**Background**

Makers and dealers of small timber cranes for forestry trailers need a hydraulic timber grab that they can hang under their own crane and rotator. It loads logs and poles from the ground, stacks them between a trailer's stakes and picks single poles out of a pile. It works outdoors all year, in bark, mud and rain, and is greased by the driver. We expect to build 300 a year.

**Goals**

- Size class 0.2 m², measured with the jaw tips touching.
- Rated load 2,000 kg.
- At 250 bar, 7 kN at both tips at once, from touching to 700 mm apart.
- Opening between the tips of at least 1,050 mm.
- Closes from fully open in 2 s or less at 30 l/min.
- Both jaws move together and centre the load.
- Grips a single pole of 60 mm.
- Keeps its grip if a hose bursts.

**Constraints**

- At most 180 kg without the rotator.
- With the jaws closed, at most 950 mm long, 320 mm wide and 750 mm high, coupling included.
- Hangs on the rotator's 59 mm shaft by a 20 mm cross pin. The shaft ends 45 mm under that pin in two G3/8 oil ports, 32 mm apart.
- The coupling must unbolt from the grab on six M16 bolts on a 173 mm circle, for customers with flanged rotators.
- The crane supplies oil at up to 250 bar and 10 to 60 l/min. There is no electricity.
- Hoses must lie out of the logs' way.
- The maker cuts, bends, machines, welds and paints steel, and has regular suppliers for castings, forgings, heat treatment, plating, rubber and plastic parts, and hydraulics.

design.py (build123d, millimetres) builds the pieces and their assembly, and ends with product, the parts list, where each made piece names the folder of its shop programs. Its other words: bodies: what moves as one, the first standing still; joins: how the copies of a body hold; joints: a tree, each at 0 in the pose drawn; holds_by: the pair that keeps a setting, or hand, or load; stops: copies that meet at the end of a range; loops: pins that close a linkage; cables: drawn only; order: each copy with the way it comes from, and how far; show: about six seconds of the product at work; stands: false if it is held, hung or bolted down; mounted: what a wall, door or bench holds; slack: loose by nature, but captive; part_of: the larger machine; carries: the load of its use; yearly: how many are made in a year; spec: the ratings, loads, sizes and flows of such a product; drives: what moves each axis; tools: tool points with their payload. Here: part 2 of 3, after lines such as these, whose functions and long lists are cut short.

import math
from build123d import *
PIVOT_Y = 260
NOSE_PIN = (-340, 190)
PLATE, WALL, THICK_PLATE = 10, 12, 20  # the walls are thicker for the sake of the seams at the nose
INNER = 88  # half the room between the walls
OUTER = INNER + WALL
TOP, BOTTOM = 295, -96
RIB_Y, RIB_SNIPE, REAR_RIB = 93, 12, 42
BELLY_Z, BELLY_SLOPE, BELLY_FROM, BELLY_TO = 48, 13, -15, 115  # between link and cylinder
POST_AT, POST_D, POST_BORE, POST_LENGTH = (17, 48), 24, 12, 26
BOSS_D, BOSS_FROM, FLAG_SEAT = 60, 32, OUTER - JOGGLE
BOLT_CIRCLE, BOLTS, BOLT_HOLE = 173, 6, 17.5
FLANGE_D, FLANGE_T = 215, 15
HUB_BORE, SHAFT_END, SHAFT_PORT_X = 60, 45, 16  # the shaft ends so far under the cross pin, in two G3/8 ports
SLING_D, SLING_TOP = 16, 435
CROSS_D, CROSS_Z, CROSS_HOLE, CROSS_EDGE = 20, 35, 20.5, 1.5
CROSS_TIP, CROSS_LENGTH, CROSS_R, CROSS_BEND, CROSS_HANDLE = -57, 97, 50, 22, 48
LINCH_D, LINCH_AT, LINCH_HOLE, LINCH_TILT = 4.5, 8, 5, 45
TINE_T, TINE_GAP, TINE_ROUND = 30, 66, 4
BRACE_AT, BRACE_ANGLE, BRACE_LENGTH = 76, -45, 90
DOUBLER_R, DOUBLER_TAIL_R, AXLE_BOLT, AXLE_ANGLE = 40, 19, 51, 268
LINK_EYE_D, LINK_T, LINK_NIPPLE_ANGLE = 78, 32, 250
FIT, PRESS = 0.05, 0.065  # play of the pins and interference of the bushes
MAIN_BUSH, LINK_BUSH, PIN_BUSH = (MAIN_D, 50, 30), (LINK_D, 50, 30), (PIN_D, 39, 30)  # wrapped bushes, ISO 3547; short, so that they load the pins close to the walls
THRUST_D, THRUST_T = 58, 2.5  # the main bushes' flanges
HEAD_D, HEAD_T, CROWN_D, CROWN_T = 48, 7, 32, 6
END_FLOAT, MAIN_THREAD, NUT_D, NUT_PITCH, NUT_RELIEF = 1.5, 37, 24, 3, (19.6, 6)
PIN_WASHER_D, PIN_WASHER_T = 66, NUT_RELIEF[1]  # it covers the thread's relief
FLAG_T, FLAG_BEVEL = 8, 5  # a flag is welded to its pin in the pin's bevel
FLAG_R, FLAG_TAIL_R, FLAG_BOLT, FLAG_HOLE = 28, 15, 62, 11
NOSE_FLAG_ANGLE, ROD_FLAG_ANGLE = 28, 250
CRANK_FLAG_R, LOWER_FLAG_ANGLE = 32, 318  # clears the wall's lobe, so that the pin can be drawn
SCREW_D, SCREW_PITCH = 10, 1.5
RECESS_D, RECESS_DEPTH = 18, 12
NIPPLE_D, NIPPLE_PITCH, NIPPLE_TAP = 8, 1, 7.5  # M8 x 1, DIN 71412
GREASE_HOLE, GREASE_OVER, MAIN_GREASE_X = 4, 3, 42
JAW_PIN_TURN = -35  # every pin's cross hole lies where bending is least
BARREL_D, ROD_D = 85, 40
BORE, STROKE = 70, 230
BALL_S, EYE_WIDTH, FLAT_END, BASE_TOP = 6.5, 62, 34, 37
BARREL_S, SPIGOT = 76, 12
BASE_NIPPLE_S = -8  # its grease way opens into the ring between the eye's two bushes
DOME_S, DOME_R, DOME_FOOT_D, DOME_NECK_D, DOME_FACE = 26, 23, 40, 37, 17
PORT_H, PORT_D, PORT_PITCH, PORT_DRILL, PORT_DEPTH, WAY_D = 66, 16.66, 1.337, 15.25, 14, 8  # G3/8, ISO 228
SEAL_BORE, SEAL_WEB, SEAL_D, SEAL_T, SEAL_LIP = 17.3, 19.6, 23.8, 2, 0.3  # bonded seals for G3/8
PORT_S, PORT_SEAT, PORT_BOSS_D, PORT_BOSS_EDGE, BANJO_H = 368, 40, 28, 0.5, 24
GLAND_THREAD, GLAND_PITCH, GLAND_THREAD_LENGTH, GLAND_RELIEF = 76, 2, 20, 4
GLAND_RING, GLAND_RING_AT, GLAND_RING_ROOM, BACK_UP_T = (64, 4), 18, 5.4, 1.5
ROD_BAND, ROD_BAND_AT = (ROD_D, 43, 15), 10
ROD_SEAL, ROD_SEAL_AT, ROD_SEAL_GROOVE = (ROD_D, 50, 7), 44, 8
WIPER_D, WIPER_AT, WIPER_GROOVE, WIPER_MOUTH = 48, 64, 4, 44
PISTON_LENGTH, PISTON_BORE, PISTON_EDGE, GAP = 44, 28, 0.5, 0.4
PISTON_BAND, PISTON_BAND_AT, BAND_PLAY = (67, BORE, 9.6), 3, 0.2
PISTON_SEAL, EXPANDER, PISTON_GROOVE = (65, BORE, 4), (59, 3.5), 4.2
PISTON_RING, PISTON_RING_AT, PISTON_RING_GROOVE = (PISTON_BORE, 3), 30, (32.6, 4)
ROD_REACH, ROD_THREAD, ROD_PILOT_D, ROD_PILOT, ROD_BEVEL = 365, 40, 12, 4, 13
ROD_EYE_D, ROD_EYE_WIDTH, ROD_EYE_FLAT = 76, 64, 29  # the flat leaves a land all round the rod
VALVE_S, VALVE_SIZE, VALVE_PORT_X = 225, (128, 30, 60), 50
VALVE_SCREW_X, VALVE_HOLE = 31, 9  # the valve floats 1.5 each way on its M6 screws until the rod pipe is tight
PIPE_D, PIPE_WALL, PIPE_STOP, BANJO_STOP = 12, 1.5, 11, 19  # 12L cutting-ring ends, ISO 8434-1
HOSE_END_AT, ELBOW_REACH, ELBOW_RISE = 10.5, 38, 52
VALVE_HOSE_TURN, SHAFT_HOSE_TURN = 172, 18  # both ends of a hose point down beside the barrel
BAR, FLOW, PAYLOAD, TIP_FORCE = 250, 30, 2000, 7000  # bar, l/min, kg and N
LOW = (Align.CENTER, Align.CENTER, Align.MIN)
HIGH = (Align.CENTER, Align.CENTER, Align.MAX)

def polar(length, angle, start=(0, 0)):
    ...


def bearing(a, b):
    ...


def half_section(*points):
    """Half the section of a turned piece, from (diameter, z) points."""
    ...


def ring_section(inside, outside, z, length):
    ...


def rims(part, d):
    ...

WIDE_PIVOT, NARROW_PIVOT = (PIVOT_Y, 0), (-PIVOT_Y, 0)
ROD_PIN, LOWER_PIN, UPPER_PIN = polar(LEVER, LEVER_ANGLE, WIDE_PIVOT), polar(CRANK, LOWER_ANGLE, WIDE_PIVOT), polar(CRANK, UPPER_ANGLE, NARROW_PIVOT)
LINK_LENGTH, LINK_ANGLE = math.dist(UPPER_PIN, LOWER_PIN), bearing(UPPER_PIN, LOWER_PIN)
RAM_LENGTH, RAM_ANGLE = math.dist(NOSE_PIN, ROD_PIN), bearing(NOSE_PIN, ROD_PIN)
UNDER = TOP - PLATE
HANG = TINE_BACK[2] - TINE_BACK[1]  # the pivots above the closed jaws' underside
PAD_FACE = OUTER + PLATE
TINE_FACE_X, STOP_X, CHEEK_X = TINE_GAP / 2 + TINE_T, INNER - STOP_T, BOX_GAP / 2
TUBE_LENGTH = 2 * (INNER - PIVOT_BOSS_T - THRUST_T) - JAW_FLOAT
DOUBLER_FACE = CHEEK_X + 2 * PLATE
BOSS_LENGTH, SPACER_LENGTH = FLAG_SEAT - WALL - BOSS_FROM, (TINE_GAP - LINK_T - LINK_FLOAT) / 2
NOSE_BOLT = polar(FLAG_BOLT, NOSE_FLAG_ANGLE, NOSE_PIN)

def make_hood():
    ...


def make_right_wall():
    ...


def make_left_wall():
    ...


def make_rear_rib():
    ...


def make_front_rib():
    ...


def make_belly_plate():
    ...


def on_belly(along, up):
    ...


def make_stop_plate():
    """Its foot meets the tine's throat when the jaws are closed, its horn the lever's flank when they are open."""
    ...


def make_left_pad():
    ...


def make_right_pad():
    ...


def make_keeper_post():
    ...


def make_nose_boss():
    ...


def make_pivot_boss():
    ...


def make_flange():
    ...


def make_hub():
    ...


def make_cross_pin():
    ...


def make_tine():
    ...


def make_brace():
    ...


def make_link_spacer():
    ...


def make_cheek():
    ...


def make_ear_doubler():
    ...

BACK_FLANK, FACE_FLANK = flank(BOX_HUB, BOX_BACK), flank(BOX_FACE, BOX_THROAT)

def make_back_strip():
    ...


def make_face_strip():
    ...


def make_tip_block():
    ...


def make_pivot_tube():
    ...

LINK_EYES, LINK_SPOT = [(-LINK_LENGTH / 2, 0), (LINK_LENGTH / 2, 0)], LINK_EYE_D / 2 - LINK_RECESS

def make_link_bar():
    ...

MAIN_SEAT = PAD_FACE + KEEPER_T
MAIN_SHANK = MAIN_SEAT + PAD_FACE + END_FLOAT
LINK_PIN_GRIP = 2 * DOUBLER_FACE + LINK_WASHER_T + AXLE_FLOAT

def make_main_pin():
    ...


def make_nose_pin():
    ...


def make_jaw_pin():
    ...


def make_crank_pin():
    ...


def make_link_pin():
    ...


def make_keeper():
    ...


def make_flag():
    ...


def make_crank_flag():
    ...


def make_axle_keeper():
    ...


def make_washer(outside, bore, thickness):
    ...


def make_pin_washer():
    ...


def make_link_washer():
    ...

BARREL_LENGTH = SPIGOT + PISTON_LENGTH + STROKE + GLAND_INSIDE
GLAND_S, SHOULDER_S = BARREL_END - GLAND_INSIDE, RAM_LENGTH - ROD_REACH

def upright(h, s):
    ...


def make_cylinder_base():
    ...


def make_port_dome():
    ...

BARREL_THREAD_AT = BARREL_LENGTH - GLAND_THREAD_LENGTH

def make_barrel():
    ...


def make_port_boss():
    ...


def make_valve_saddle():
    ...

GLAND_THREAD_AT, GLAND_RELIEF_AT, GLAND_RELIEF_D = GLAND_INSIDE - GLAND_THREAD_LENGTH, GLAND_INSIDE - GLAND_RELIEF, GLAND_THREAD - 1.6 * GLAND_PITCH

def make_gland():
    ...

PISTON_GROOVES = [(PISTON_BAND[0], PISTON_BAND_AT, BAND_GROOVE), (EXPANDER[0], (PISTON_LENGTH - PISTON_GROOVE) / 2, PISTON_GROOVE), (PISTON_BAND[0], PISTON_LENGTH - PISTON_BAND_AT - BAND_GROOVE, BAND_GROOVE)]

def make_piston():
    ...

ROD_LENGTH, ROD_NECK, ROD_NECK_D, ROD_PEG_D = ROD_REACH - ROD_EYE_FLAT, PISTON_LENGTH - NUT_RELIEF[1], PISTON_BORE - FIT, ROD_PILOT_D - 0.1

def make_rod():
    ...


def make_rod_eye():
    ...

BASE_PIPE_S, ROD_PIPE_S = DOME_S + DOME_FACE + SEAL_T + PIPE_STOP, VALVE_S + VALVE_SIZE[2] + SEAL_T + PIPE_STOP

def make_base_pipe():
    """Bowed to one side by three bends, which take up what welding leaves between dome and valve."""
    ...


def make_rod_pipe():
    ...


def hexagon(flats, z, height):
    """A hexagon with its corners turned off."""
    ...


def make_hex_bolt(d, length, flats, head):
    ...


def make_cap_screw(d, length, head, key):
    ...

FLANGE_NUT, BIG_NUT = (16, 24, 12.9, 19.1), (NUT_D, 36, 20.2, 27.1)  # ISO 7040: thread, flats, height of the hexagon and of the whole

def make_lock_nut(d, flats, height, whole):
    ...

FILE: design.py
def make_bush(bore, outside, length, flanged=False):
    with BuildPart() as bush:
        Cylinder((outside + PRESS) / 2, length)
        chamfer(rims(bush, outside + PRESS), 1, 0.35, reference=bush.faces().filter_by(GeomType.CYLINDER)[0])
        if flanged:
            with Locations((0, 0, length / 2)):
                Cylinder(THRUST_D / 2, THRUST_T, align=HIGH)
        else:
            with Locations(Plane.YZ):
                Cylinder(GREASE_HOLE / 2, outside, align=LOW, mode=Mode.SUBTRACT)
        Hole(bore / 2)
        chamfer(rims(bush, bore), 0.4)
        Box(0.4, outside, length, align=(Align.CENTER, Align.MAX, Align.CENTER), mode=Mode.SUBTRACT)  # the joint
    return bush.part


GREASE_NIPPLE_D = 8  # thread, major diameter
GREASE_NIPPLE_DEEP = 5.5  # length of the thread
GREASE_NIPPLE_AF = 9  # hexagon, across flats
GREASE_NIPPLE_BODY = 3  # height of the hexagon
GREASE_NIPPLE_ANGLE = 0  # the head's lean from the thread's axis
GREASE_NIPPLE_Z = 3  # height at which the head's axis leaves the thread's
GREASE_NIPPLE_OUT = 0  # along the head's axis to its foot
GREASE_NIPPLE_HEAD = 6.5  # diameter of the head's bead, which the coupler grips


def make_grease_nipple_nipple():
    lean = math.radians(GREASE_NIPPLE_ANGLE)
    along = (math.sin(lean), 0, math.cos(lean))
    with BuildPart() as nipple:
        Cylinder(GREASE_NIPPLE_D / 2, GREASE_NIPPLE_DEEP, align=(Align.CENTER, Align.CENTER, Align.MAX))
        chamfer(nipple.edges().group_by(Axis.Z)[0], 0.6)
        with BuildSketch():
            RegularPolygon(GREASE_NIPPLE_AF / 2, 6, major_radius=False, rotation=30)  # a flat faces +x
        extrude(amount=GREASE_NIPPLE_BODY)
        with BuildSketch(Plane(origin=(0, 0, GREASE_NIPPLE_Z), x_dir=(along[2], 0, -along[0]), z_dir=(0, -1, 0))):  # half the head
            f = GREASE_NIPPLE_OUT
            Polygon((0, 0), (3, 0), (3, f), (2.45, f + 1.4), (2.45, f + 2.8), (GREASE_NIPPLE_HEAD / 2, f + 3.8), (GREASE_NIPPLE_HEAD / 2, f + 4.9), (1.6, f + 7.5), (0, f + 7.5), align=None)
        revolve(axis=Axis((0, 0, GREASE_NIPPLE_Z), along))
        with Locations(Plane(origin=(0, 0, GREASE_NIPPLE_Z), x_dir=(along[2], 0, -along[0]), z_dir=along).offset(GREASE_NIPPLE_OUT + 7.5)):
            Cylinder(1, 1, mode=Mode.SUBTRACT)
            with Locations((0, 0, -0.9)):
                Sphere(0.9)  # the ball that closes it
        with Locations((0, 0, -GREASE_NIPPLE_DEEP)):
            Cylinder(1.25, GREASE_NIPPLE_DEEP + GREASE_NIPPLE_Z, align=(Align.CENTER, Align.CENTER, Align.MIN), mode=Mode.SUBTRACT)
    return nipple.part


def make_nipple_cap():
    with BuildPart() as cap:
        revolve(half_section((5, 4.4), (12, 4.4), (12, 13), (0, 13), (0, 10.5), (6.5, 10.5), (6.5, 6.8), (5, 5.8)), Axis.Z)
        fillet(cap.edges().sort_by(Axis.Z)[-1], 2)
    return cap.part


def make_o_ring(bore, cord):
    with BuildPart() as ring:
        Torus((bore + cord) / 2, cord / 2)
    return ring.part


def make_guide_band(bore, outside, width, arc=357):
    with BuildPart() as band:
        revolve(ring_section(bore, outside, 0, width), Axis.Z, arc)
    return band.part


def make_rod_seal():
    """A U-cup, its heel on z = 0 and its lips toward +z."""
    bore, outside, high = ROD_SEAL
    middle = (bore + outside) / 2
    with BuildPart() as seal:
        revolve(half_section((middle, 0.55 * high), (middle - 2, high), (bore + 1.2, high), (bore - 1.2, 0.82 * high), (bore + 0.5, 0.4 * high), (bore + 0.2, 0),
                             (outside - 0.2, 0), (outside - 0.5, 0.4 * high), (outside + 1, 0.82 * high), (outside - 1.2, high), (middle + 2, high)), Axis.Z)
    return seal.part


def make_wiper():
    with BuildPart() as wiper:
        revolve(half_section((ROD_D + 1.5, 0), (WIPER_D, 0), (WIPER_D, WIPER_GROOVE), (WIPER_MOUTH, WIPER_GROOVE), (WIPER_MOUTH - 0.5, 7), (ROD_D + 0.5, 9), (ROD_D - 0.6, 9), (ROD_D + 1.5, 4)), Axis.Z)
    return wiper.part


def make_seal_lip():
    """The rubber in a bonded seal's steel ring, free."""
    crest = [SEAL_BORE + share * (SEAL_WEB - SEAL_BORE) for share in (0.25, 0.5)]
    lower = [(SEAL_BORE, 0.3 * SEAL_T), (crest[0], -SEAL_LIP), (crest[1], -SEAL_LIP), (SEAL_WEB, 0)]
    with BuildPart() as lip:
        revolve(half_section(*lower, *[(d, SEAL_T - z) for d, z in reversed(lower)]), Axis.Z)
    return lip.part


STUD_LENGTH, FITTING_FLATS = 12, 22
BANJO_GRIP = BANJO_H + 2 * SEAL_T
BANJO_BOLT_LENGTH = BANJO_H + SEAL_T + STUD_LENGTH


def make_pipe_fitting():
    with BuildPart() as fitting:
        revolve(half_section((0, -STUD_LENGTH), (PORT_D - 2, -STUD_LENGTH), (PORT_D, 1 - STUD_LENGTH), (PORT_D, 0), (18, 0), (18, 12), (0, 12)), Axis.Z)
        add([hexagon(FITTING_FLATS, 0, 8), hexagon(FITTING_FLATS, 11, 15)])
        Hole(WAY_D / 2)
        with Locations((0, 0, PIPE_STOP)):
            Cylinder(PIPE_D / 2, 20, align=LOW, mode=Mode.SUBTRACT)
    return fitting.part


ADAPTER_LENGTH, SEAT_D = 20, 13.5  # the hose's nipple seals in a 60 degree cone, BS 5200
SEAT_DEPTH = (SEAT_D - WAY_D) / 2 / math.tan(math.radians(30))


def make_hose_adapter():
    with BuildPart() as adapter:
        Cylinder(PORT_D / 2, STUD_LENGTH, align=HIGH)
        Cylinder(PORT_D / 2, ADAPTER_LENGTH, align=LOW)
        chamfer(rims(adapter, PORT_D), 1)
        add(hexagon(FITTING_FLATS, 0, 9))
        with Locations((0, 0, ADAPTER_LENGTH)):
            CounterSinkHole(WAY_D / 2, SEAT_D / 2, counter_sink_angle=60)
    return adapter.part


HOSE_NUT, HOSE_THREAD, FERRULE, ELBOW_D, ELBOW_R, ELBOW_BORE = 19, 11, (23, 32), 12, 17, 7.5
SWIVEL_DROP, SWIVEL_REACH, SWIVEL_BODY = 32, 24, 19
CONE_MOUTH = ADAPTER_LENGTH - HOSE_END_AT


def swivel_nut():
    """A G3/8 nut round z, with the sealing cone that it draws into its seat."""
    with BuildPart() as nut:
        add(hexagon(FITTING_FLATS, 0, HOSE_NUT))
        Cylinder(PORT_D / 2, HOSE_THREAD, align=LOW, mode=Mode.SUBTRACT)
        revolve(half_section((0, CONE_MOUTH - SEAT_DEPTH), (WAY_D, CONE_MOUTH - SEAT_DEPTH), (SEAT_D, CONE_MOUTH), (SEAT_D, HOSE_THREAD), (0, HOSE_THREAD)), Axis.Z)
    return nut.part


def make_swivel_elbow():
    """Its male end points to +x."""
    with BuildPart() as elbow:
        add(swivel_nut())
        with Locations((0, 0, HOSE_NUT)):
            Cylinder(SEAT_D / 2, SWIVEL_DROP - HOSE_NUT, align=LOW)
        with Locations((0, 0, SWIVEL_DROP)):
            Box(SWIVEL_BODY, SWIVEL_BODY, SWIVEL_BODY)
        with Locations(Plane((SWIVEL_REACH, 0, SWIVEL_DROP), z_dir=(1, 0, 0))):
            Cylinder(PORT_D / 2, SWIVEL_REACH, align=HIGH)
            CounterSinkHole(WAY_D / 2, SEAT_D / 2, SWIVEL_REACH + WAY_D / 2, 60)
        Cylinder(ELBOW_BORE / 2, SWIVEL_DROP, align=LOW, mode=Mode.SUBTRACT)
    return elbow.part


def make_hose_end():
    """A swivel nut round z, and a swept elbow to the ferrule, which points to +y."""
    with BuildPart() as end:
        add(swivel_nut())
        with Locations(upright(ELBOW_RISE, ELBOW_REACH)):
            Cylinder(FERRULE[0] / 2, FERRULE[1], align=HIGH)
        chamfer(rims(end, FERRULE[0]), 1)
        for d, z, mode in ((ELBOW_D, HOSE_NUT, Mode.ADD), (ELBOW_BORE, 0, Mode.SUBTRACT)):
            with BuildLine(Plane.YZ) as path:
                FilletPolyline((0, z), (0, ELBOW_REACH), (ELBOW_RISE, ELBOW_REACH), radius=ELBOW_R)
            with BuildSketch(Plane.XY.offset(z)):
                Circle(d / 2)
            sweep(path=path.wire(), mode=mode)
    return end.part


def make_banjo():
    with BuildPart() as banjo:
        Box(FITTING_FLATS + 2, FITTING_FLATS + 2, BANJO_H)
        fillet(banjo.edges().filter_by(Axis.Z).group_by(Axis.X)[0], 10)
        with Locations(Plane.YZ):
            Cylinder(9, BANJO_STOP + 1, align=LOW)
            add(hexagon(FITTING_FLATS, BANJO_STOP, 15))
            Cylinder(WAY_D / 2, 2 * BANJO_STOP, align=LOW, mode=Mode.SUBTRACT)
        with Locations(Plane.YZ.offset(BANJO_STOP)):
            Cylinder(PIPE_D / 2, 20, align=LOW, mode=Mode.SUBTRACT)
        Hole(PORT_D / 2 + 0.05)
        Cylinder(10, 12, mode=Mode.SUBTRACT)  # the oil's way round the bolt
    return banjo.part


def make_banjo_bolt():
    with BuildPart() as bolt:
        add(make_hex_bolt(PORT_D, BANJO_BOLT_LENGTH, FITTING_FLATS, 8))
        with Locations((0, 0, -5)):
            Cylinder(WAY_D / 2, 2 * BANJO_H, align=HIGH, mode=Mode.SUBTRACT)
        with Locations(Plane.YZ.shift_origin((0, 0, -BANJO_GRIP / 2))):
            Hole(WAY_D / 2 - 0.5)
    return bolt.part


VALVE_PORTS = [(0, VALVE_SIZE[2], -1)] + [(x, 0, 1) for x in (-VALVE_PORT_X, 0, VALVE_PORT_X)]  # x, s, and the way in
SADDLE_AT = VALVE_SIZE[2] - THICK_PLATE


def make_holding_valve():
    """Drawn with its passages open, as when oil flows."""
    wide, high, long = VALVE_SIZE
    with BuildPart() as valve:
        Box(wide, high, long, align=LOW)
        chamfer(valve.edges(), 1)
        for x, s, way in VALVE_PORTS:
            with Locations(Plane((x, 0, s), z_dir=(0, 0, -way))):
                Cylinder(PORT_D / 2, PORT_DEPTH, align=HIGH, mode=Mode.SUBTRACT)
        for way, s, centre_port in ((1, 22, 0), (-1, 38, long)):
            with Locations(Plane((0, 0, s), z_dir=(way, 0, 0))):
                add(hexagon(FITTING_FLATS, wide / 2, 12))  # the cap of an overcentre cartridge
                with Locations((0, 0, -WAY_D / 2 - 1)):
                    Cylinder(WAY_D / 2 + 1, VALVE_PORT_X + WAY_D + 2, align=LOW, mode=Mode.SUBTRACT)
            for x, to in ((way * VALVE_PORT_X, 0), (0, centre_port)):
                with Locations((x, 0, (s + to) / 2)):
                    Cylinder(WAY_D / 2, abs(to - s), mode=Mode.SUBTRACT)
        with Locations((-VALVE_PORT_X, 0, 0)):
            add(hexagon(FITTING_FLATS, long, 8))  # the cap of the flow regulator
        with Locations(upright(0, SADDLE_AT + THICK_PLATE / 2)):
            with GridLocations(2 * VALVE_SCREW_X, 0, 2, 1):
                Hole(VALVE_HOLE / 2)
    return valve.part


LINCH_HEAD, LINCH_TALL, LINCH_LENGTH, LINCH_RING, LINCH_WIRE, LINCH_OPEN = 8.5, 8, 32, 38, 2.5, 170
LINCH_R, LINCH_OUT = (LINCH_RING - LINCH_WIRE) / 2, (LINCH_HEAD + LINCH_WIRE) / 2
LINCH_DROP = LINCH_R + math.sqrt(LINCH_R**2 - LINCH_OUT**2)
LINCH_LEAN = math.degrees(math.asin((LINCH_D + LINCH_WIRE + 0.1) / 2 / LINCH_DROP))  # closed, the ring rests on the pin's side


def make_linch_pin():
    with BuildPart() as pin:
        Cylinder(LINCH_HEAD / 2, LINCH_TALL, align=LOW)
        fillet(pin.edges().sort_by(Axis.Z)[-1], 2)
        Cylinder(LINCH_D / 2, LINCH_LENGTH, align=HIGH)
        chamfer(pin.edges().sort_by(Axis.Z)[0], 1)
        with Locations(Plane.YZ.shift_origin((0, 0, LINCH_TALL / 2))):
            Hole(LINCH_WIRE / 2 + 0.15)  # the ring's ends turn in it
    return pin.part


def make_linch_ring():
    with BuildPart() as ring:
        with BuildLine(Plane.XZ) as path:
            Line((0.5, 0), (LINCH_OUT, 0))
            ThreePointArc((LINCH_OUT, 0), (0, -LINCH_DROP), (-LINCH_OUT, 0))
            Line((-LINCH_OUT, 0), (-0.5, 0))
            fillet([v for v in path.vertices() if abs(v.X) > 1], 1.5 * LINCH_WIRE)
        with BuildSketch(Plane.YZ.offset(0.5)):
            Circle(LINCH_WIRE / 2)
        sweep(path=path.wire())
    return ring.part


# ================================================================ places
def side(x, at=(0, 0), turn=0, way=1):
    """A place on the side view: z along +x or -x, and the piece's x turned from +y."""
    return Location(Plane((x, at[0], HANG + at[1]), x_dir=(0, *polar(1, turn)), z_dir=(way, 0, 0)))


def across(at, turn):
    """A plate that runs across the grab: its x turned from +y, its z a quarter turn further."""
    return Location(Plane((0, at[0], HANG + at[1]), x_dir=(0, *polar(1, turn)), z_dir=(0, *polar(1, turn + 90))))


def strip_place(at, outward, heading):
    return Location(Plane((0, at[0] - PIVOT_Y, HANG + at[1]), x_dir=(0, *polar(1, heading)), z_dir=(0, *polar(1, outward))))


def point(x, at):
    return [x, at[0], HANG + at[1]]


def xyz(place, *local):
    return list((place * Pos(*local)).position)


RAM = Location(Plane(point(0, NOSE_PIN), x_dir=(-1, 0, 0), z_dir=(0, *polar(1, RAM_ANGLE))))
ALONG, BACK, UP = [0, *polar(1, RAM_ANGLE)], [0, *polar(-1, RAM_ANGLE)], [0, *polar(1, RAM_ANGLE + 90)]
FLIP, STAND = Rot(180, 0, 0), Rot(-90, 0, 0)
FLANGE_SEAT = Pos(0, 0, HANG + TOP)
HUB_SEAT = FLANGE_SEAT * Pos(0, 0, FLANGE_T)
LINCH = HUB_SEAT * Location((0, CROSS_TIP + LINCH_AT, CROSS_Z), (0, -LINCH_TILT, 180)) * Pos(0, 0, CROSS_D / 2)
LINCH_UP, LINCH_HINGE = list(Plane(LINCH).z_dir), list(Plane(LINCH).x_dir)
PIVOTS = (NARROW_PIVOT, WIDE_PIVOT)
POSTS = [(-PIVOT_Y + POST_AT[0], POST_AT[1]), (PIVOT_Y - POST_AT[0], POST_AT[1])]
JAW_PINS = [(ROD_PIN, ROD_FLAG_ANGLE), (LOWER_PIN, LOWER_FLAG_ANGLE)]
EYES = [(UPPER_PIN, LINK_ANGLE + LINK_NIPPLE_ANGLE), (LOWER_PIN, LINK_ANGLE + LINK_NIPPLE_ANGLE + 180)]
EYE_NIPPLES = [side(0, *eye) * Location(Plane.YZ.offset(LINK_SPOT)) for eye in EYES]
AXLE_SCREW = polar(AXLE_BOLT, AXLE_ANGLE, UPPER_PIN)
BOLT_PLACES = [FLANGE_SEAT * Pos(*polar(BOLT_CIRCLE / 2, 360 * k / BOLTS)) for k in range(BOLTS)]
CAPPED = [side(MAIN_SEAT + HEAD_T + CROWN_T - RECESS_DEPTH, at) for at in PIVOTS] + [side(FLAG_SEAT + FLAG_T - RECESS_DEPTH, NOSE_PIN)]
GLAND, PISTON, VALVE = RAM * Pos(0, 0, GLAND_S), RAM * Pos(0, 0, SHOULDER_S - PISTON_LENGTH), RAM * Pos(0, PORT_H, VALVE_S)
ON_SEAL, BANJO = Location((0, 0, SEAL_T), 30), RAM * Pos(0, PORT_H, PORT_S) * STAND * Rot(0, 0, 90)
PIPE_SEATS = [RAM * Pos(0, PORT_H, DOME_S + DOME_FACE), VALVE * FLIP, VALVE * Pos(0, 0, VALVE_SIZE[2])]
HOSE_SEATS = [VALVE * Pos(way * VALVE_PORT_X, 0, 0) * Rot(0, 180, 0) for way in (1, -1)]
SEAL_SEATS = [*PIPE_SEATS, *HOSE_SEATS, BANJO * Pos(0, 0, -BANJO_GRIP / 2), BANJO * Pos(0, 0, BANJO_H / 2)]
SHAFT_PORTS = [HUB_SEAT * Pos(way * SHAFT_PORT_X, 0, CROSS_Z - SHAFT_END) * FLIP for way in (-1, 1)]
SWIVELS = [at * Location((0, 0, HOSE_END_AT), turn) for at, turn in zip(SHAFT_PORTS, (180 - SHAFT_HOSE_TURN, SHAFT_HOSE_TURN))]
HOSE_ENDS = [at * Location((0, 0, SEAL_T + HOSE_END_AT), way * VALVE_HOSE_TURN) for at, way in zip(HOSE_SEATS, (1, -1))]
HOSE_ENDS += [at * Location(Plane.YZ) * Pos(0, SWIVEL_DROP, SWIVEL_REACH - CONE_MOUTH) for at in SWIVELS]
FERRULES = [at * Location(upright(ELBOW_RISE, ELBOW_REACH)) for at in HOSE_ENDS]
WASHER_T, VALVE_WASHER_T, FLANGE_WASHER_T, NUT_WASHER_T, PISTON_WASHER_T = 2, 3, 3, 5, 4
VALVE_SCREWS = [VALVE * Pos(way * VALVE_SCREW_X, VALVE_SIZE[1] / 2, SADDLE_AT + THICK_PLATE / 2) * STAND for way in (1, -1)]

if __name__ == "__main__":
    post, flag, nipple, cap = make_keeper_post(), make_flag(), make_grease_nipple_nipple(), make_nipple_cap()
    left_pad, right_pad, stop_plate, nose_boss = make_left_pad(), make_right_pad(), make_stop_plate(), make_nose_boss()
    tine, spacer, cheek, doubler, tube = make_tine(), make_link_spacer(), make_cheek(), make_ear_doubler(), make_pivot_tube()
    main_pin, keeper, pin_washer, pivot_boss = make_main_pin(), make_keeper(), make_pin_washer(), make_pivot_boss()
    main_bush, link_bush, pin_bush, piston_band = make_bush(*MAIN_BUSH, flanged=True), make_bush(*LINK_BUSH), make_bush(*PIN_BUSH), make_guide_band(*PISTON_BAND)
    flange_bolt, flange_nut, big_nut = make_hex_bolt(16, 55, 24, 10), make_lock_nut(*FLANGE_NUT), make_lock_nut(*BIG_NUT)
    bolt_washer, nut_washer = make_washer(30, 17, FLANGE_WASHER_T), make_washer(35, 17, NUT_WASHER_T)
    washer, valve_washer = make_washer(21, 10.7, WASHER_T), make_washer(17, 6.4, VALVE_WASHER_T)
    flag_screw, valve_screw = make_cap_screw(SCREW_D, 25, 16, 8), make_cap_screw(6, 40, 10, 5)
    fitting, adapter, swivel, hose_end = make_pipe_fitting(), make_hose_adapter(), make_swivel_elbow(), make_hose_end()
    seal_ring, seal_lip = make_washer(SEAL_D, SEAL_WEB, SEAL_T), make_seal_lip()
    assembly = Compound(children=[
        across((0, UNDER), 0) * Rot(0, 0, 180) * make_hood(),  # Hood-1
        side(INNER) * make_right_wall(),  # Right wall-1
        side(-INNER) * make_left_wall(),  # Left wall-1
        Location(Plane.XZ) * Pos(0, HANG + UNDER, -RIB_Y - PLATE) * make_rear_rib(),  # Rear rib-1
        Location(Plane.XZ) * Pos(0, HANG + UNDER, RIB_Y) * make_front_rib(),  # Front rib-1
        across(on_belly(BELLY_FROM, -THICK_PLATE / 2), -BELLY_SLOPE) * make_belly_plate(),  # Belly plate-1
        *[side(x) * stop_plate for x in (STOP_X, -INNER)],  # Stop plate
        *[side(way * OUTER, (-way * PIVOT_Y, 0), 90 - way * 90, way) * left_pad for way in (1, -1)],  # Left pad
        *[side(way * OUTER, (way * PIVOT_Y, 0), 90 - way * 90, way) * right_pad for way in (1, -1)],  # Right pad
        *[side(way * OUTER, at, 0, way) * post for way in (1, -1) for at in POSTS],  # Keeper post
        *[side(way * BOSS_FROM, NOSE_PIN, 0, way) * nose_boss for way in (1, -1)],  # Nose boss
        *[side(way * INNER, at, 0, -way) * pivot_boss for way in (1, -1) for at in PIVOTS],  # Pivot boss
        FLANGE_SEAT * make_flange(),  # Flange-1
        HUB_SEAT * make_hub(),  # Hub-1
        HUB_SEAT * Pos(0, CROSS_TIP, CROSS_Z) * make_cross_pin(),  # Cross pin-1
        LINCH * make_linch_pin(),  # Linch pin-1
        LINCH * Location((0, 0, LINCH_TALL / 2), (LINCH_LEAN, 0, 0)) * make_linch_ring(),  # Linch ring-1
        *[at * Pos(0, 0, -PLATE - FLANGE_WASHER_T) * FLIP * flange_bolt for at in BOLT_PLACES],  # Flange bolt
        *[at * Pos(0, 0, -PLATE) * FLIP * bolt_washer for at in BOLT_PLACES],  # Bolt washer
        *[at * Pos(0, 0, FLANGE_T) * nut_washer for at in BOLT_PLACES],  # Nut washer
        *[at * Pos(0, 0, FLANGE_T + NUT_WASHER_T) * flange_nut for at in BOLT_PLACES],  # Flange nut
        *[side(x, WIDE_PIVOT) * tine for x in (TINE_GAP / 2, -TINE_FACE_X)],  # Tine
        across(polar(BRACE_AT, BRACE_ANGLE, WIDE_PIVOT), BRACE_ANGLE + 90) * make_brace(),  # Brace-1
        *[side(way * (TINE_GAP / 2 - SPACER_LENGTH), LOWER_PIN, 0, way) * spacer for way in (1, -1)],  # Link spacer
        *[side(x, NARROW_PIVOT) * cheek for x in (CHEEK_X, -CHEEK_X - PLATE)],  # Cheek
        *[side(way * (CHEEK_X + PLATE), UPPER_PIN, AXLE_ANGLE, way) * doubler for way in (1, -1)],  # Ear doubler
        strip_place(BACK_FLANK[2], BACK_FLANK[0], BACK_FLANK[0] + 90) * Pos(0, 0, -PLATE) * make_back_strip(),  # Back strip-1
        strip_place(FACE_FLANK[1], FACE_FLANK[0] + 180, FACE_FLANK[0] - 90) * make_face_strip(),  # Face strip-1
        side(-CHEEK_X, NARROW_PIVOT) * make_tip_block(),  # Tip block-1
        *[side(0, at) * tube for at in PIVOTS],  # Pivot tube
        *[side(way * (TUBE_LENGTH / 2 + THRUST_T - MAIN_BUSH[2] / 2), at, 180 + way * 90, way) * main_bush for at in PIVOTS for way in (1, -1)],  # Main bush
        side(-LINK_T / 2, polar(LINK_LENGTH / 2, LINK_ANGLE, UPPER_PIN), LINK_ANGLE) * make_link_bar(),  # Link bar-1
        *[side(0, *eye) * link_bush for eye in EYES],  # Link bush
        *[side(way * (EYE_WIDTH - PIN_BUSH[2]) / 2, NOSE_PIN, RAM_ANGLE) * pin_bush for way in (1, -1)],  # Pin bush
        *[side(way * (ROD_EYE_WIDTH / 2 - 1 - PIN_BUSH[2] / 2), ROD_PIN, RAM_ANGLE) * pin_bush for way in (1, -1)],  # Pin bush
        *[side(MAIN_SEAT, at) * main_pin for at in PIVOTS],  # Main pin
        *[side(PAD_FACE, at, bearing(at, to)) * keeper for at, to in zip(PIVOTS, POSTS)],  # Keeper
        *[side(-PAD_FACE - END_FLOAT, at, 0, -1) * pin_washer for at in PIVOTS],  # Pin washer
        *[side(-PAD_FACE - END_FLOAT - PIN_WASHER_T, at, 0, -1) * big_nut for at in PIVOTS],  # Pin nut
        side(FLAG_SEAT + FLAG_T, NOSE_PIN, RAM_ANGLE) * make_nose_pin(),  # Nose pin-1
        side(FLAG_SEAT, NOSE_PIN, NOSE_FLAG_ANGLE) * flag,  # Nose flag-1
        side(FLAG_SEAT + FLAG_T + WASHER_T, NOSE_BOLT) * make_hex_bolt(SCREW_D, 20, 16, 6.4),  # Nose screw-1
        side(TINE_FACE_X + FLAG_T, ROD_PIN, JAW_PIN_TURN) * make_jaw_pin(),  # Jaw pin-1
        side(TINE_FACE_X, ROD_PIN, ROD_FLAG_ANGLE) * flag,  # Jaw flag-1
        side(TINE_FACE_X + FLAG_T, LOWER_PIN, JAW_PIN_TURN) * make_crank_pin(),  # Crank pin-1
        side(TINE_FACE_X, LOWER_PIN, LOWER_FLAG_ANGLE) * make_crank_flag(),  # Crank flag-1
        *[side(TINE_FACE_X + FLAG_T + WASHER_T, polar(FLAG_BOLT, turn, at)) * flag_screw for at, turn in JAW_PINS],  # Flag screw
        side(LINK_PIN_GRIP - DOUBLER_FACE, UPPER_PIN, AXLE_ANGLE) * make_link_pin(),  # Link pin-1
        side(DOUBLER_FACE, UPPER_PIN) * make_link_washer(),  # Link washer-1
        side(-DOUBLER_FACE, UPPER_PIN, AXLE_ANGLE, -1) * make_axle_keeper(),  # Axle keeper-1
        side(-DOUBLER_FACE - FLAG_T - WASHER_T, AXLE_SCREW, 0, -1) * make_hex_bolt(SCREW_D, 25, 16, 6.4),  # Axle screw-1
        side(FLAG_SEAT + FLAG_T, NOSE_BOLT) * washer,  # Washer-1
        *[side(TINE_FACE_X + FLAG_T, polar(FLAG_BOLT, turn, at)) * washer for at, turn in JAW_PINS],  # Washer
        side(-DOUBLER_FACE - FLAG_T, AXLE_SCREW, 0, -1) * washer,  # Washer-4
        *[at * nipple for at in CAPPED],  # Grease nipple
        *[side(TINE_FACE_X + FLAG_T - RECESS_DEPTH, at) * nipple for at, _ in JAW_PINS],  # Grease nipple
        *[at * nipple for at in EYE_NIPPLES],  # Grease nipple
        RAM * Pos(0, BASE_TOP, BASE_NIPPLE_S) * STAND * nipple,  # Grease nipple-8
        *[at * cap for at in CAPPED],  # Nipple cap
        *[at * cap for at in EYE_NIPPLES],  # Link nipple cap
        RAM * make_cylinder_base(),  # Cylinder base-1
        RAM * Pos(0, BASE_TOP, DOME_S) * STAND * Rot(0, 0, -90) * make_port_dome(),  # Port dome-1
        RAM * Pos(0, 0, BARREL_S) * make_barrel(),  # Barrel-1
        RAM * Pos(0, PORT_SEAT, PORT_S) * STAND * make_port_boss(),  # Port boss-1
        RAM * Pos(0, 0, VALVE_S + SADDLE_AT) * make_valve_saddle(),  # Valve saddle-1
        GLAND * make_gland(),  # Gland-1
        GLAND * Pos(0, 0, GLAND_RING_AT + GLAND_RING_ROOM / 2) * make_o_ring(*GLAND_RING),  # Gland O-ring-1
        GLAND * Pos(0, 0, GLAND_RING_AT + GLAND_RING_ROOM) * make_guide_band(GLAND_RING[0], BORE, BACK_UP_T, 359.5),  # Back-up ring-1
        GLAND * Pos(0, 0, ROD_BAND_AT + BAND_PLAY / 2) * make_guide_band(*ROD_BAND),  # Rod guide band-1
        GLAND * Pos(0, 0, ROD_SEAL_AT + ROD_SEAL_GROOVE) * FLIP * make_rod_seal(),  # Rod seal-1
        GLAND * Pos(0, 0, WIPER_AT) * make_wiper(),  # Wiper-1
        RAM * Pos(0, 0, SHOULDER_S) * make_rod(),  # Rod-1
        side(0, ROD_PIN, RAM_ANGLE + 180) * make_rod_eye(),  # Rod eye-1
        PISTON * make_piston(),  # Piston-1
        PISTON * FLIP * make_washer(44, 25, PISTON_WASHER_T),  # Piston washer-1
        PISTON * FLIP * Pos(0, 0, PISTON_WASHER_T) * big_nut,  # Piston nut-1
        *[PISTON * Pos(0, 0, z + BAND_PLAY / 2) * piston_band for _, z, _ in PISTON_GROOVES[::2]],  # Piston guide band
        PISTON * Pos(0, 0, PISTON_LENGTH / 2) * make_o_ring(*EXPANDER),  # Expander-1
        PISTON * Pos(0, 0, (PISTON_LENGTH - PISTON_SEAL[2]) / 2) * make_washer(PISTON_SEAL[1], PISTON_SEAL[0], PISTON_SEAL[2]),  # Piston seal-1
        PISTON * Pos(0, 0, PISTON_RING_AT + PISTON_RING_GROOVE[1] / 2) * make_o_ring(*PISTON_RING),  # Piston O-ring-1
        VALVE * make_holding_valve(),  # Holding valve-1
        *[at * valve_washer for at in VALVE_SCREWS],  # Valve washer
        *[at * Pos(0, 0, VALVE_WASHER_T) * valve_screw for at in VALVE_SCREWS],  # Valve screw
        *[at * seal_ring for at in SEAL_SEATS],  # Seal ring
        *[at * seal_lip for at in SEAL_SEATS],  # Seal lip
        *[at * ON_SEAL * fitting for at in PIPE_SEATS],  # Pipe fitting
        RAM * Pos(0, PORT_H, BASE_PIPE_S) * make_base_pipe(),  # Base pipe-1
        RAM * Pos(0, PORT_H, ROD_PIPE_S) * make_rod_pipe(),  # Rod pipe-1
        BANJO * make_banjo(),  # Banjo-1
        BANJO * Pos(0, 0, BANJO_GRIP / 2) * make_banjo_bolt(),  # Banjo bolt-1
        *[at * ON_SEAL * adapter for at in HOSE_SEATS],  # Hose adapter
        *[at * adapter for at in SHAFT_PORTS],  # Shaft adapter
        *[at * swivel for at in SWIVELS],  # Swivel elbow
        *[at * hose_end for at in HOSE_ENDS],  # Hose end
    ])


# ================================================================ product
STEEL, WEAR, ALLOY, C45, BRONZE = "structural steel S355", "wear steel 450 HB", "alloy steel 42CrMo4", "steel C45", "phosphor bronze"
YELLOW, BLACK, ZINC = "#e3bb0b paint", "black paint", "zinc steel"
LINCH_PIN, BONDED_SEAL = "linch pin 4.5 x 32 with spring ring, DIN 11023", "bonded seal G 3/8, 17.3 x 23.8 x 2, nitrile, 400 bar"

PUSH = round(BAR / 10 * math.pi * BORE**2 / 4, -3)
SPEED = round(FLOW * 1e6 / 60 / (math.pi * BORE**2 / 4))
RIGHT, LEFT, ABOVE, BELOW = [1, 0, 0], [-1, 0, 0], [0, 0, 1], [0, 0, -1]


def made(names, material, finish, **more):
    return {name: {"folder": name.lower().replace(" ", "_"), "material": material, "finish": finish, **more} for name in names.split(", ")}


def bought(what, material, finish, grams, **more):
    return {"bought": what, "material": material, "finish": finish, "grams": grams, **more}


def thread(male, start, end, d=PORT_D, pitch=PORT_PITCH, x=0):
    return {"male": male, "d": d, "pitch": pitch, "from": [x, 0, start], "to": [x, 0, end]}


def lock_nut(size, pitch, grams):
    d, _, height, _ = size
    return bought(f"prevailing-torque nut ISO 7040 M{d}, full height, class 10", "steel", ZINC, grams, threads=[thread(False, 0, height, d, pitch)])


def nut_thread(shoulder, length):
    return [thread(True, shoulder - length, shoulder - NUT_RELIEF[1], NUT_D, NUT_PITCH)]


def copies(name, *numbers):
    return [f"{name}-{n}" for n in numbers]


def put(names, way, travel):
    return {"put": [names] if isinstance(names, str) else names, "from": list(way), "travel": travel}


def first(name):
    return {"put": [name]}


def group(name, *steps):
    return {"group": name, "steps": list(steps)}


def joined(how, name, *others):
    return [[name, other, how] for other in others]


def seal(number, way):
    return put([f"Seal ring-{number}", f"Seal lip-{number}"], way, 10)


def greased_pin(name, pin, plate, nipple_number, way=RIGHT):
    return group(name, first(pin), put(plate, way, 280), put(f"Grease nipple-{nipple_number}", RIGHT, 30))


SLING_R, SLING_RISE = (CROSS_HOLE + SLING_D) / 2, SLING_TOP - TOP - FLANGE_T
SLING = [(-SLING_R, SLING_RISE, BELOW), (-SLING_R, CROSS_Z, BELOW), (0, CROSS_Z - SLING_R, RIGHT), (SLING_R, CROSS_Z, ABOVE), (SLING_R, SLING_RISE, ABOVE)]
ADAPTER_THREADS = [thread(True, -STUD_LENGTH, 0), thread(True, 9, ADAPTER_LENGTH)]
SIX = range(1, BOLTS + 1)
FRAME_STEPS = [
    first("Hood-1"), put(["Rear rib-1", "Front rib-1"], BELOW, 60),
    group("left side", first("Left wall-1"), put(["Nose boss-2", *copies("Pivot boss", 3, 4), "Stop plate-2"], RIGHT, 50), put(["Left pad-2", "Right pad-2"], LEFT, 20), put(copies("Keeper post", 3, 4), LEFT, 40)), put("@left side", LEFT, 120),
    put("Belly plate-1", RIGHT, 200),
    group("right side", first("Right wall-1"), put(["Nose boss-1", *copies("Pivot boss", 1, 2), "Stop plate-1"], LEFT, 50), put(["Left pad-1", "Right pad-1"], RIGHT, 20), put(copies("Keeper post", 1, 2), RIGHT, 40)), put("@right side", RIGHT, 120),
    group("adapter", first("Hub-1"), put("Flange-1", ABOVE, 90)), put("@adapter", ABOVE, 30),
    *[{"put": copies(name, *numbers), "path": [[0, 0, -115], out]} for name in ("Bolt washer", "Flange bolt") for numbers, out in (((1,), [60, 0, 0]), ((4,), [-60, 0, 0]), ((2, 3, 5, 6), [0, 400, 0]))],
    put(copies("Nut washer", *SIX), ABOVE, 40), put(copies("Flange nut", *SIX), ABOVE, 40)]
CYLINDER = group(
    "cylinder", first("Barrel-1"), put(["Port boss-1", "Valve saddle-1"], UP, 40), group("base", first("Cylinder base-1"), put("Port dome-1", UP, 20)), put("@base", BACK, 30),
    put("Pin bush-1", RIGHT, 40), put("Pin bush-2", LEFT, 40), put("Grease nipple-8", UP, 20),
    group("ram", first("Rod-1"), put("Rod eye-1", ALONG, 20), put("Pin bush-3", RIGHT, 40), put("Pin bush-4", LEFT, 40),
          group("gland", first("Gland-1"), put("Back-up ring-1", BACK, 40), put("Gland O-ring-1", BACK, 40), put("Rod guide band-1", BACK, 40), put("Rod seal-1", ALONG, 40), put("Wiper-1", ALONG, 20)), put("@gland", BACK, 170),
          group("piston", first("Piston-1"), put("Piston O-ring-1", ALONG, 30), put("Expander-1", ALONG, 40), put("Piston seal-1", ALONG, 40), put("Piston guide band-1", BACK, 20), put("Piston guide band-2", ALONG, 20)), put("@piston", BACK, 90),
          put("Piston washer-1", BACK, 50), put("Piston nut-1", BACK, 50)), put("@ram", ALONG, 160),
    seal(1, ALONG), put("Pipe fitting-1", ALONG, 20), put("Base pipe-1", ALONG, 30),
    group("valve", first("Holding valve-1"), *[seal(k, BACK) for k in (2, 4, 5)], put(["Pipe fitting-2", *copies("Hose adapter", 1, 2)], BACK, 20), put(copies("Hose end", 1, 2), BACK, 20),
          seal(3, ALONG), put("Pipe fitting-3", ALONG, 20)), put("@valve", ALONG, 30),
    put("Rod pipe-1", ALONG, 30), seal(6, UP), put("Banjo-1", ALONG, 30), seal(7, UP), put("Banjo bolt-1", UP, 50), put(copies("Valve washer", 1, 2), UP, 10), put(copies("Valve screw", 1, 2), UP, 50))
JAWS = group(
    "jaws", first("Cheek-2"), put("Back strip-1", RIGHT, 40), put("Face strip-1", RIGHT, 40), put("Tip block-1", RIGHT, 40), put("Cheek-1", RIGHT, 40),
    put("Ear doubler-1", RIGHT, 20), put("Ear doubler-2", LEFT, 20), put("Pivot tube-1", RIGHT, 140), put("Main bush-1", RIGHT, 50), put("Main bush-2", LEFT, 50),
    group("link", first("Link bar-1"), put(copies("Link bush", 1, 2), RIGHT, 40),
          *[put(name, [0, *polar(1, turn)], 20) for k, (_, turn) in enumerate(EYES) for name in (f"Grease nipple-{6 + k}", f"Link nipple cap-{1 + k}")]), put("@link", ABOVE, 120),
    put("Link washer-1", RIGHT, 20), put("Link pin-1", RIGHT, 110), put("Axle keeper-1", [0, *polar(1, AXLE_ANGLE)], 9), put("Washer-4", LEFT, 20), put("Axle screw-1", LEFT, 30),
    group("wide jaw", first("Tine-2"), put(["Brace-1", "Link spacer-2"], RIGHT, 40), group("tine", first("Tine-1"), put("Link spacer-1", LEFT, 20)), put("@tine", RIGHT, 60),
          put("Pivot tube-2", RIGHT, 170), put("Main bush-3", RIGHT, 50), put("Main bush-4", LEFT, 50)), put("@wide jaw", [0, 1, 0], 850),
    greased_pin("lower pin", "Crank pin-1", "Crank flag-1", 5), put("@lower pin", RIGHT, 150), put("Washer-3", RIGHT, 20), put("Flag screw-2", RIGHT, 40))
PIN_STEPS = [
    *[step for k in (1, 2) for step in (greased_pin(f"main pin {k}", f"Main pin-{k}", f"Keeper-{k}", k, LEFT), put(f"@main pin {k}", RIGHT, 290))],
    put(copies("Pin washer", 1, 2), LEFT, 50), put(copies("Pin nut", 1, 2), LEFT, 50),
    greased_pin("rod pin", "Jaw pin-1", "Jaw flag-1", 4), put("@rod pin", RIGHT, 150), put("Washer-2", RIGHT, 20), put("Flag screw-1", RIGHT, 40),
    put(copies("Nipple cap", 1, 2, 3), RIGHT, 20), put(copies("Shaft adapter", 1, 2), ABOVE, 100),
    *[{"put": [f"Swivel elbow-{k}"], "path": [[0, 0, -22], [out, 0, 0]]} for k, out in ((1, -120), (2, 120))],
    *[put(f"Hose end-{3 + k}", Plane(at).z_dir, 12) for k, at in enumerate(HOSE_ENDS[2:])], put("Cross pin-1", [0, 1, 0], 120), put("Linch pin-1", LINCH_UP, 50),
    {**put("Linch ring-1", LINCH_UP, 50), "turn": {"at": xyz(LINCH, 0, 0, LINCH_TALL / 2), "axis": LINCH_HINGE, "angle": LINCH_OPEN}}]

product = {
    "name": "Hydraulic timber grab, 0.2 m2",
    "yearly": 300,
    "pieces": {
        **made("Hood, Right wall, Left wall, Rear rib, Front rib, Belly plate, Stop plate, Left pad, Right pad, Keeper post, Nose boss, Pivot boss", STEEL, YELLOW),
        **made("Brace, Link spacer, Ear doubler, Back strip, Face strip, Pivot tube, Crank flag, Axle keeper", STEEL, YELLOW),
        **made("Cylinder base, Port dome, Port boss, Valve saddle, Rod eye", STEEL, YELLOW),
        **made("Barrel", STEEL, YELLOW, threads=[thread(False, BARREL_THREAD_AT, BARREL_LENGTH, GLAND_THREAD, GLAND_PITCH)]),
        **made("Gland", C45, YELLOW, threads=[thread(True, GLAND_THREAD_AT, GLAND_RELIEF_AT, GLAND_THREAD, GLAND_PITCH)]),
        **made("Tine, Cheek, Tip block", WEAR, YELLOW),
        **made("Link bar", WEAR, YELLOW),
        **made("Flange, Hub, Link washer", STEEL, BLACK),
        **made("Keeper, Pin washer, Base pipe, Rod pipe", STEEL, ZINC),
        **made("Nose flag", STEEL, BLACK, folder="flag"),
        **made("Jaw flag", STEEL, YELLOW, folder="flag"),
        **made("Main pin", ALLOY, ZINC, threads=nut_thread(-MAIN_SHANK, MAIN_THREAD)), **made("Nose pin", ALLOY, BLACK), **made("Jaw pin, Crank pin, Link pin", ALLOY, YELLOW),
        **made("Cross pin", ALLOY, ZINC), **made("Piston", C45, "steel"), **made("Rod", ALLOY, "chrome", threads=nut_thread(-ROD_NECK, ROD_THREAD)),
        "Flange bolt": {"bought": "ISO4017 M16x55"}, "Bolt washer": {"bought": "ISO7089 M16"}, "Flange nut": lock_nut(FLANGE_NUT, 2, 37),
        "Nut washer": bought("heavy washer DIN 6340 M16, 17 x 35 x 5", "steel", ZINC, 29),
        "Pin nut": lock_nut(BIG_NUT, NUT_PITCH, 122),
        "Piston nut": lock_nut(BIG_NUT, NUT_PITCH, 122),  # drawn up to 110 kN, against the cylinder's pull of 65
        "Piston washer": bought("hardened washer ISO 7089 M24, 300 HV, 25 x 44 x 4", "steel", "steel", 32),
        "Washer": bought("wedge-lock washer pair M10, DIN 25201, 10.7 x 21 x 2", "steel", ZINC, 4),
        "Valve washer": bought("heavy washer DIN 6340 M6, 6.4 x 17 x 3", "steel", ZINC, 4.6),
        "Nose screw": {"bought": "ISO4017 M10x20"}, "Axle screw": {"bought": "ISO4017 M10x25"},
        "Flag screw": {"bought": "ISO4762 M10x25", "finish": YELLOW}, "Valve screw": {"bought": "ISO4762 M6x40"},
        "Linch pin": bought(LINCH_PIN, "mild steel", ZINC, 7), "Linch ring": bought(LINCH_PIN, "spring steel", ZINC, 4),
        "Main bush": bought("flanged wrapped bush 45 x 50 x 30, flange 58 x 2.5, steel-backed bronze, 250 MPa at rest, ISO 3547", BRONZE, "bronze", 104),  # back and lining are drawn as one
        "Link bush": bought("wrapped bush 45 x 50 x 30 with oil hole, steel-backed bronze, 250 MPa at rest, ISO 3547", BRONZE, "bronze", 92),
        "Pin bush": bought("wrapped bush 35 x 39 x 30 with oil hole, steel-backed bronze, 250 MPa at rest, ISO 3547", BRONZE, "bronze", 57),
        "Grease nipple": bought("grease nipple M8x1, DIN 71412 A, straight", ZINC, ZINC, 4.4, threads=[thread(True, -5.5, 0, NIPPLE_D, NIPPLE_PITCH)]),
        "Nipple cap": bought("dust cap for a DIN 71412 grease nipple", "TPE", "#c0281e plastic", 0.7),
        "Link nipple cap": bought("dust cap for a DIN 71412 grease nipple, black", "TPE", "black plastic", 0.7),
        "Gland O-ring": {"bought": "ORING 64x4", "material": "rubber NBR"}, "Expander": {"bought": "ORING 59x3.5", "material": "rubber NBR"}, "Piston O-ring": {"bought": "ORING 28x3", "material": "rubber NBR"},
        "Back-up ring": bought("cut back-up ring 64 x 70 x 1.5, PTFE", "PTFE", "white plastic", 2, flexible=True),
        "Rod seal": bought("U-cup for a 40 mm rod, groove 50 x 8, polyurethane 93 Shore A, 400 bar", "TPU", "blue", 4.75),
        "Wiper": bought("rod wiper 40 x 48 x 4/9, polyurethane", "TPU", "black rubber", 3.5),
        "Piston seal": bought("piston seal ring 70 x 65 x 4, polyurethane, 400 bar", "TPU", "blue", 2.5),
        "Rod guide band": bought("guide band 40 x 43 x 15, filled PTFE strip", "PTFE", "#8a5a2b plastic", 9, flexible=True),
        "Piston guide band": bought("guide band 67 x 70 x 9.6, filled PTFE strip", "PTFE", "#8a5a2b plastic", 9, flexible=True),
        "Holding valve": bought("double overcentre valve G3/8, 350 bar, 60 l/min, vented reliefs set to 280 bar, 30 l/min flow regulator in the opening line", "steel", ZINC, 1700,
                                threads=[thread(False, s, s + way * PORT_DEPTH, x=x) for x, s, way in VALVE_PORTS]),
        "Seal ring": bought(BONDED_SEAL, ZINC, ZINC, 2.25), "Seal lip": bought(BONDED_SEAL, "rubber NBR", "black rubber", 0.17),
        "Pipe fitting": bought("straight stud coupling 12L x G3/8 with cutting ring and nut, ISO 8434-1, 400 bar", "steel", ZINC, 72, threads=[thread(True, -STUD_LENGTH, 0)]),
        "Hose adapter": bought("hydraulic adapter G3/8 x G3/8 with 60 degree cone, 400 bar", "steel", ZINC, 52, threads=ADAPTER_THREADS),
        "Shaft adapter": bought("screw-in adapter G3/8 x G3/8 with captive seal and 60 degree cone, 400 bar", "steel", ZINC, 52, threads=ADAPTER_THREADS, hosted=True),  # screwed into the rotator's shaft
        "Swivel elbow": bought("90 degree adapter, G3/8 swivel nut x G3/8 male, 60 degree sealing cones, 400 bar", "steel", ZINC, 110,
                               threads=[thread(False, 0, HOSE_THREAD), {**thread(True, 0, 0), "from": [SWIVEL_REACH - HOSE_THREAD, 0, SWIVEL_DROP], "to": [SWIVEL_REACH, 0, SWIVEL_DROP]}]),
        "Hose end": bought("crimped 90 degree end of a compact hydraulic hose assembly DN10, bend radius 63, G3/8 swivel nut and 60 degree sealing cone, 350 bar", "steel", ZINC, 150, threads=[thread(False, 0, HOSE_THREAD)]),
        "Banjo": bought("banjo coupling 12L x G3/8, ISO 8434-1, 315 bar", "steel", ZINC, 90),
        "Banjo bolt": bought("hollow bolt G3/8 for a banjo coupling, 315 bar", "steel", ZINC, 72, threads=[thread(True, -BANJO_BOLT_LENGTH, -BANJO_H - SEAL_T)]),
    },
    "bodies": {
        "frame": ["Hood-1"],
        "cross pin": ["Cross pin-1", "Linch pin-1"],
        "linch ring": ["Linch ring-1"],
        "wide jaw": [*copies("Tine", 1, 2), "Brace-1", *copies("Link spacer", 1, 2), "Pivot tube-2", *copies("Main bush", 3, 4),
                     "Jaw pin-1", "Jaw flag-1", "Crank pin-1", "Crank flag-1", *copies("Flag screw", 1, 2), *copies("Washer", 2, 3), *copies("Grease nipple", 4, 5)],
        "narrow jaw": [*copies("Cheek", 1, 2), *copies("Ear doubler", 1, 2), "Back strip-1", "Face strip-1", "Tip block-1", "Pivot tube-1", *copies("Main bush", 1, 2),
                       "Link pin-1", "Link washer-1", "Axle keeper-1", "Axle screw-1", "Washer-4"],
        "link": ["Link bar-1", *copies("Link bush", 1, 2), *copies("Grease nipple", 6, 7), *copies("Link nipple cap", 1, 2)],
        "barrel": ["Barrel-1", "Cylinder base-1", "Port dome-1", "Port boss-1", "Valve saddle-1", *copies("Pin bush", 1, 2), "Grease nipple-8", "Gland-1", "Gland O-ring-1", "Back-up ring-1", "Rod guide band-1", "Rod seal-1", "Wiper-1",
                   "Holding valve-1", *copies("Valve washer", 1, 2), *copies("Valve screw", 1, 2), *copies("Pipe fitting", 1, 2, 3), "Base pipe-1", "Rod pipe-1", "Banjo-1", "Banjo bolt-1", *copies("Hose adapter", 1, 2), *copies("Hose end", 1, 2),
                   *copies("Seal ring", *range(1, 8)), *copies("Seal lip", *range(1, 8))],
        "rod": ["Rod-1", "Rod eye-1", *copies("Pin bush", 3, 4), "Piston-1", "Piston washer-1", "Piston nut-1", *copies("Piston guide band", 1, 2), "Expander-1", "Piston seal-1", "Piston O-ring-1"],
    },
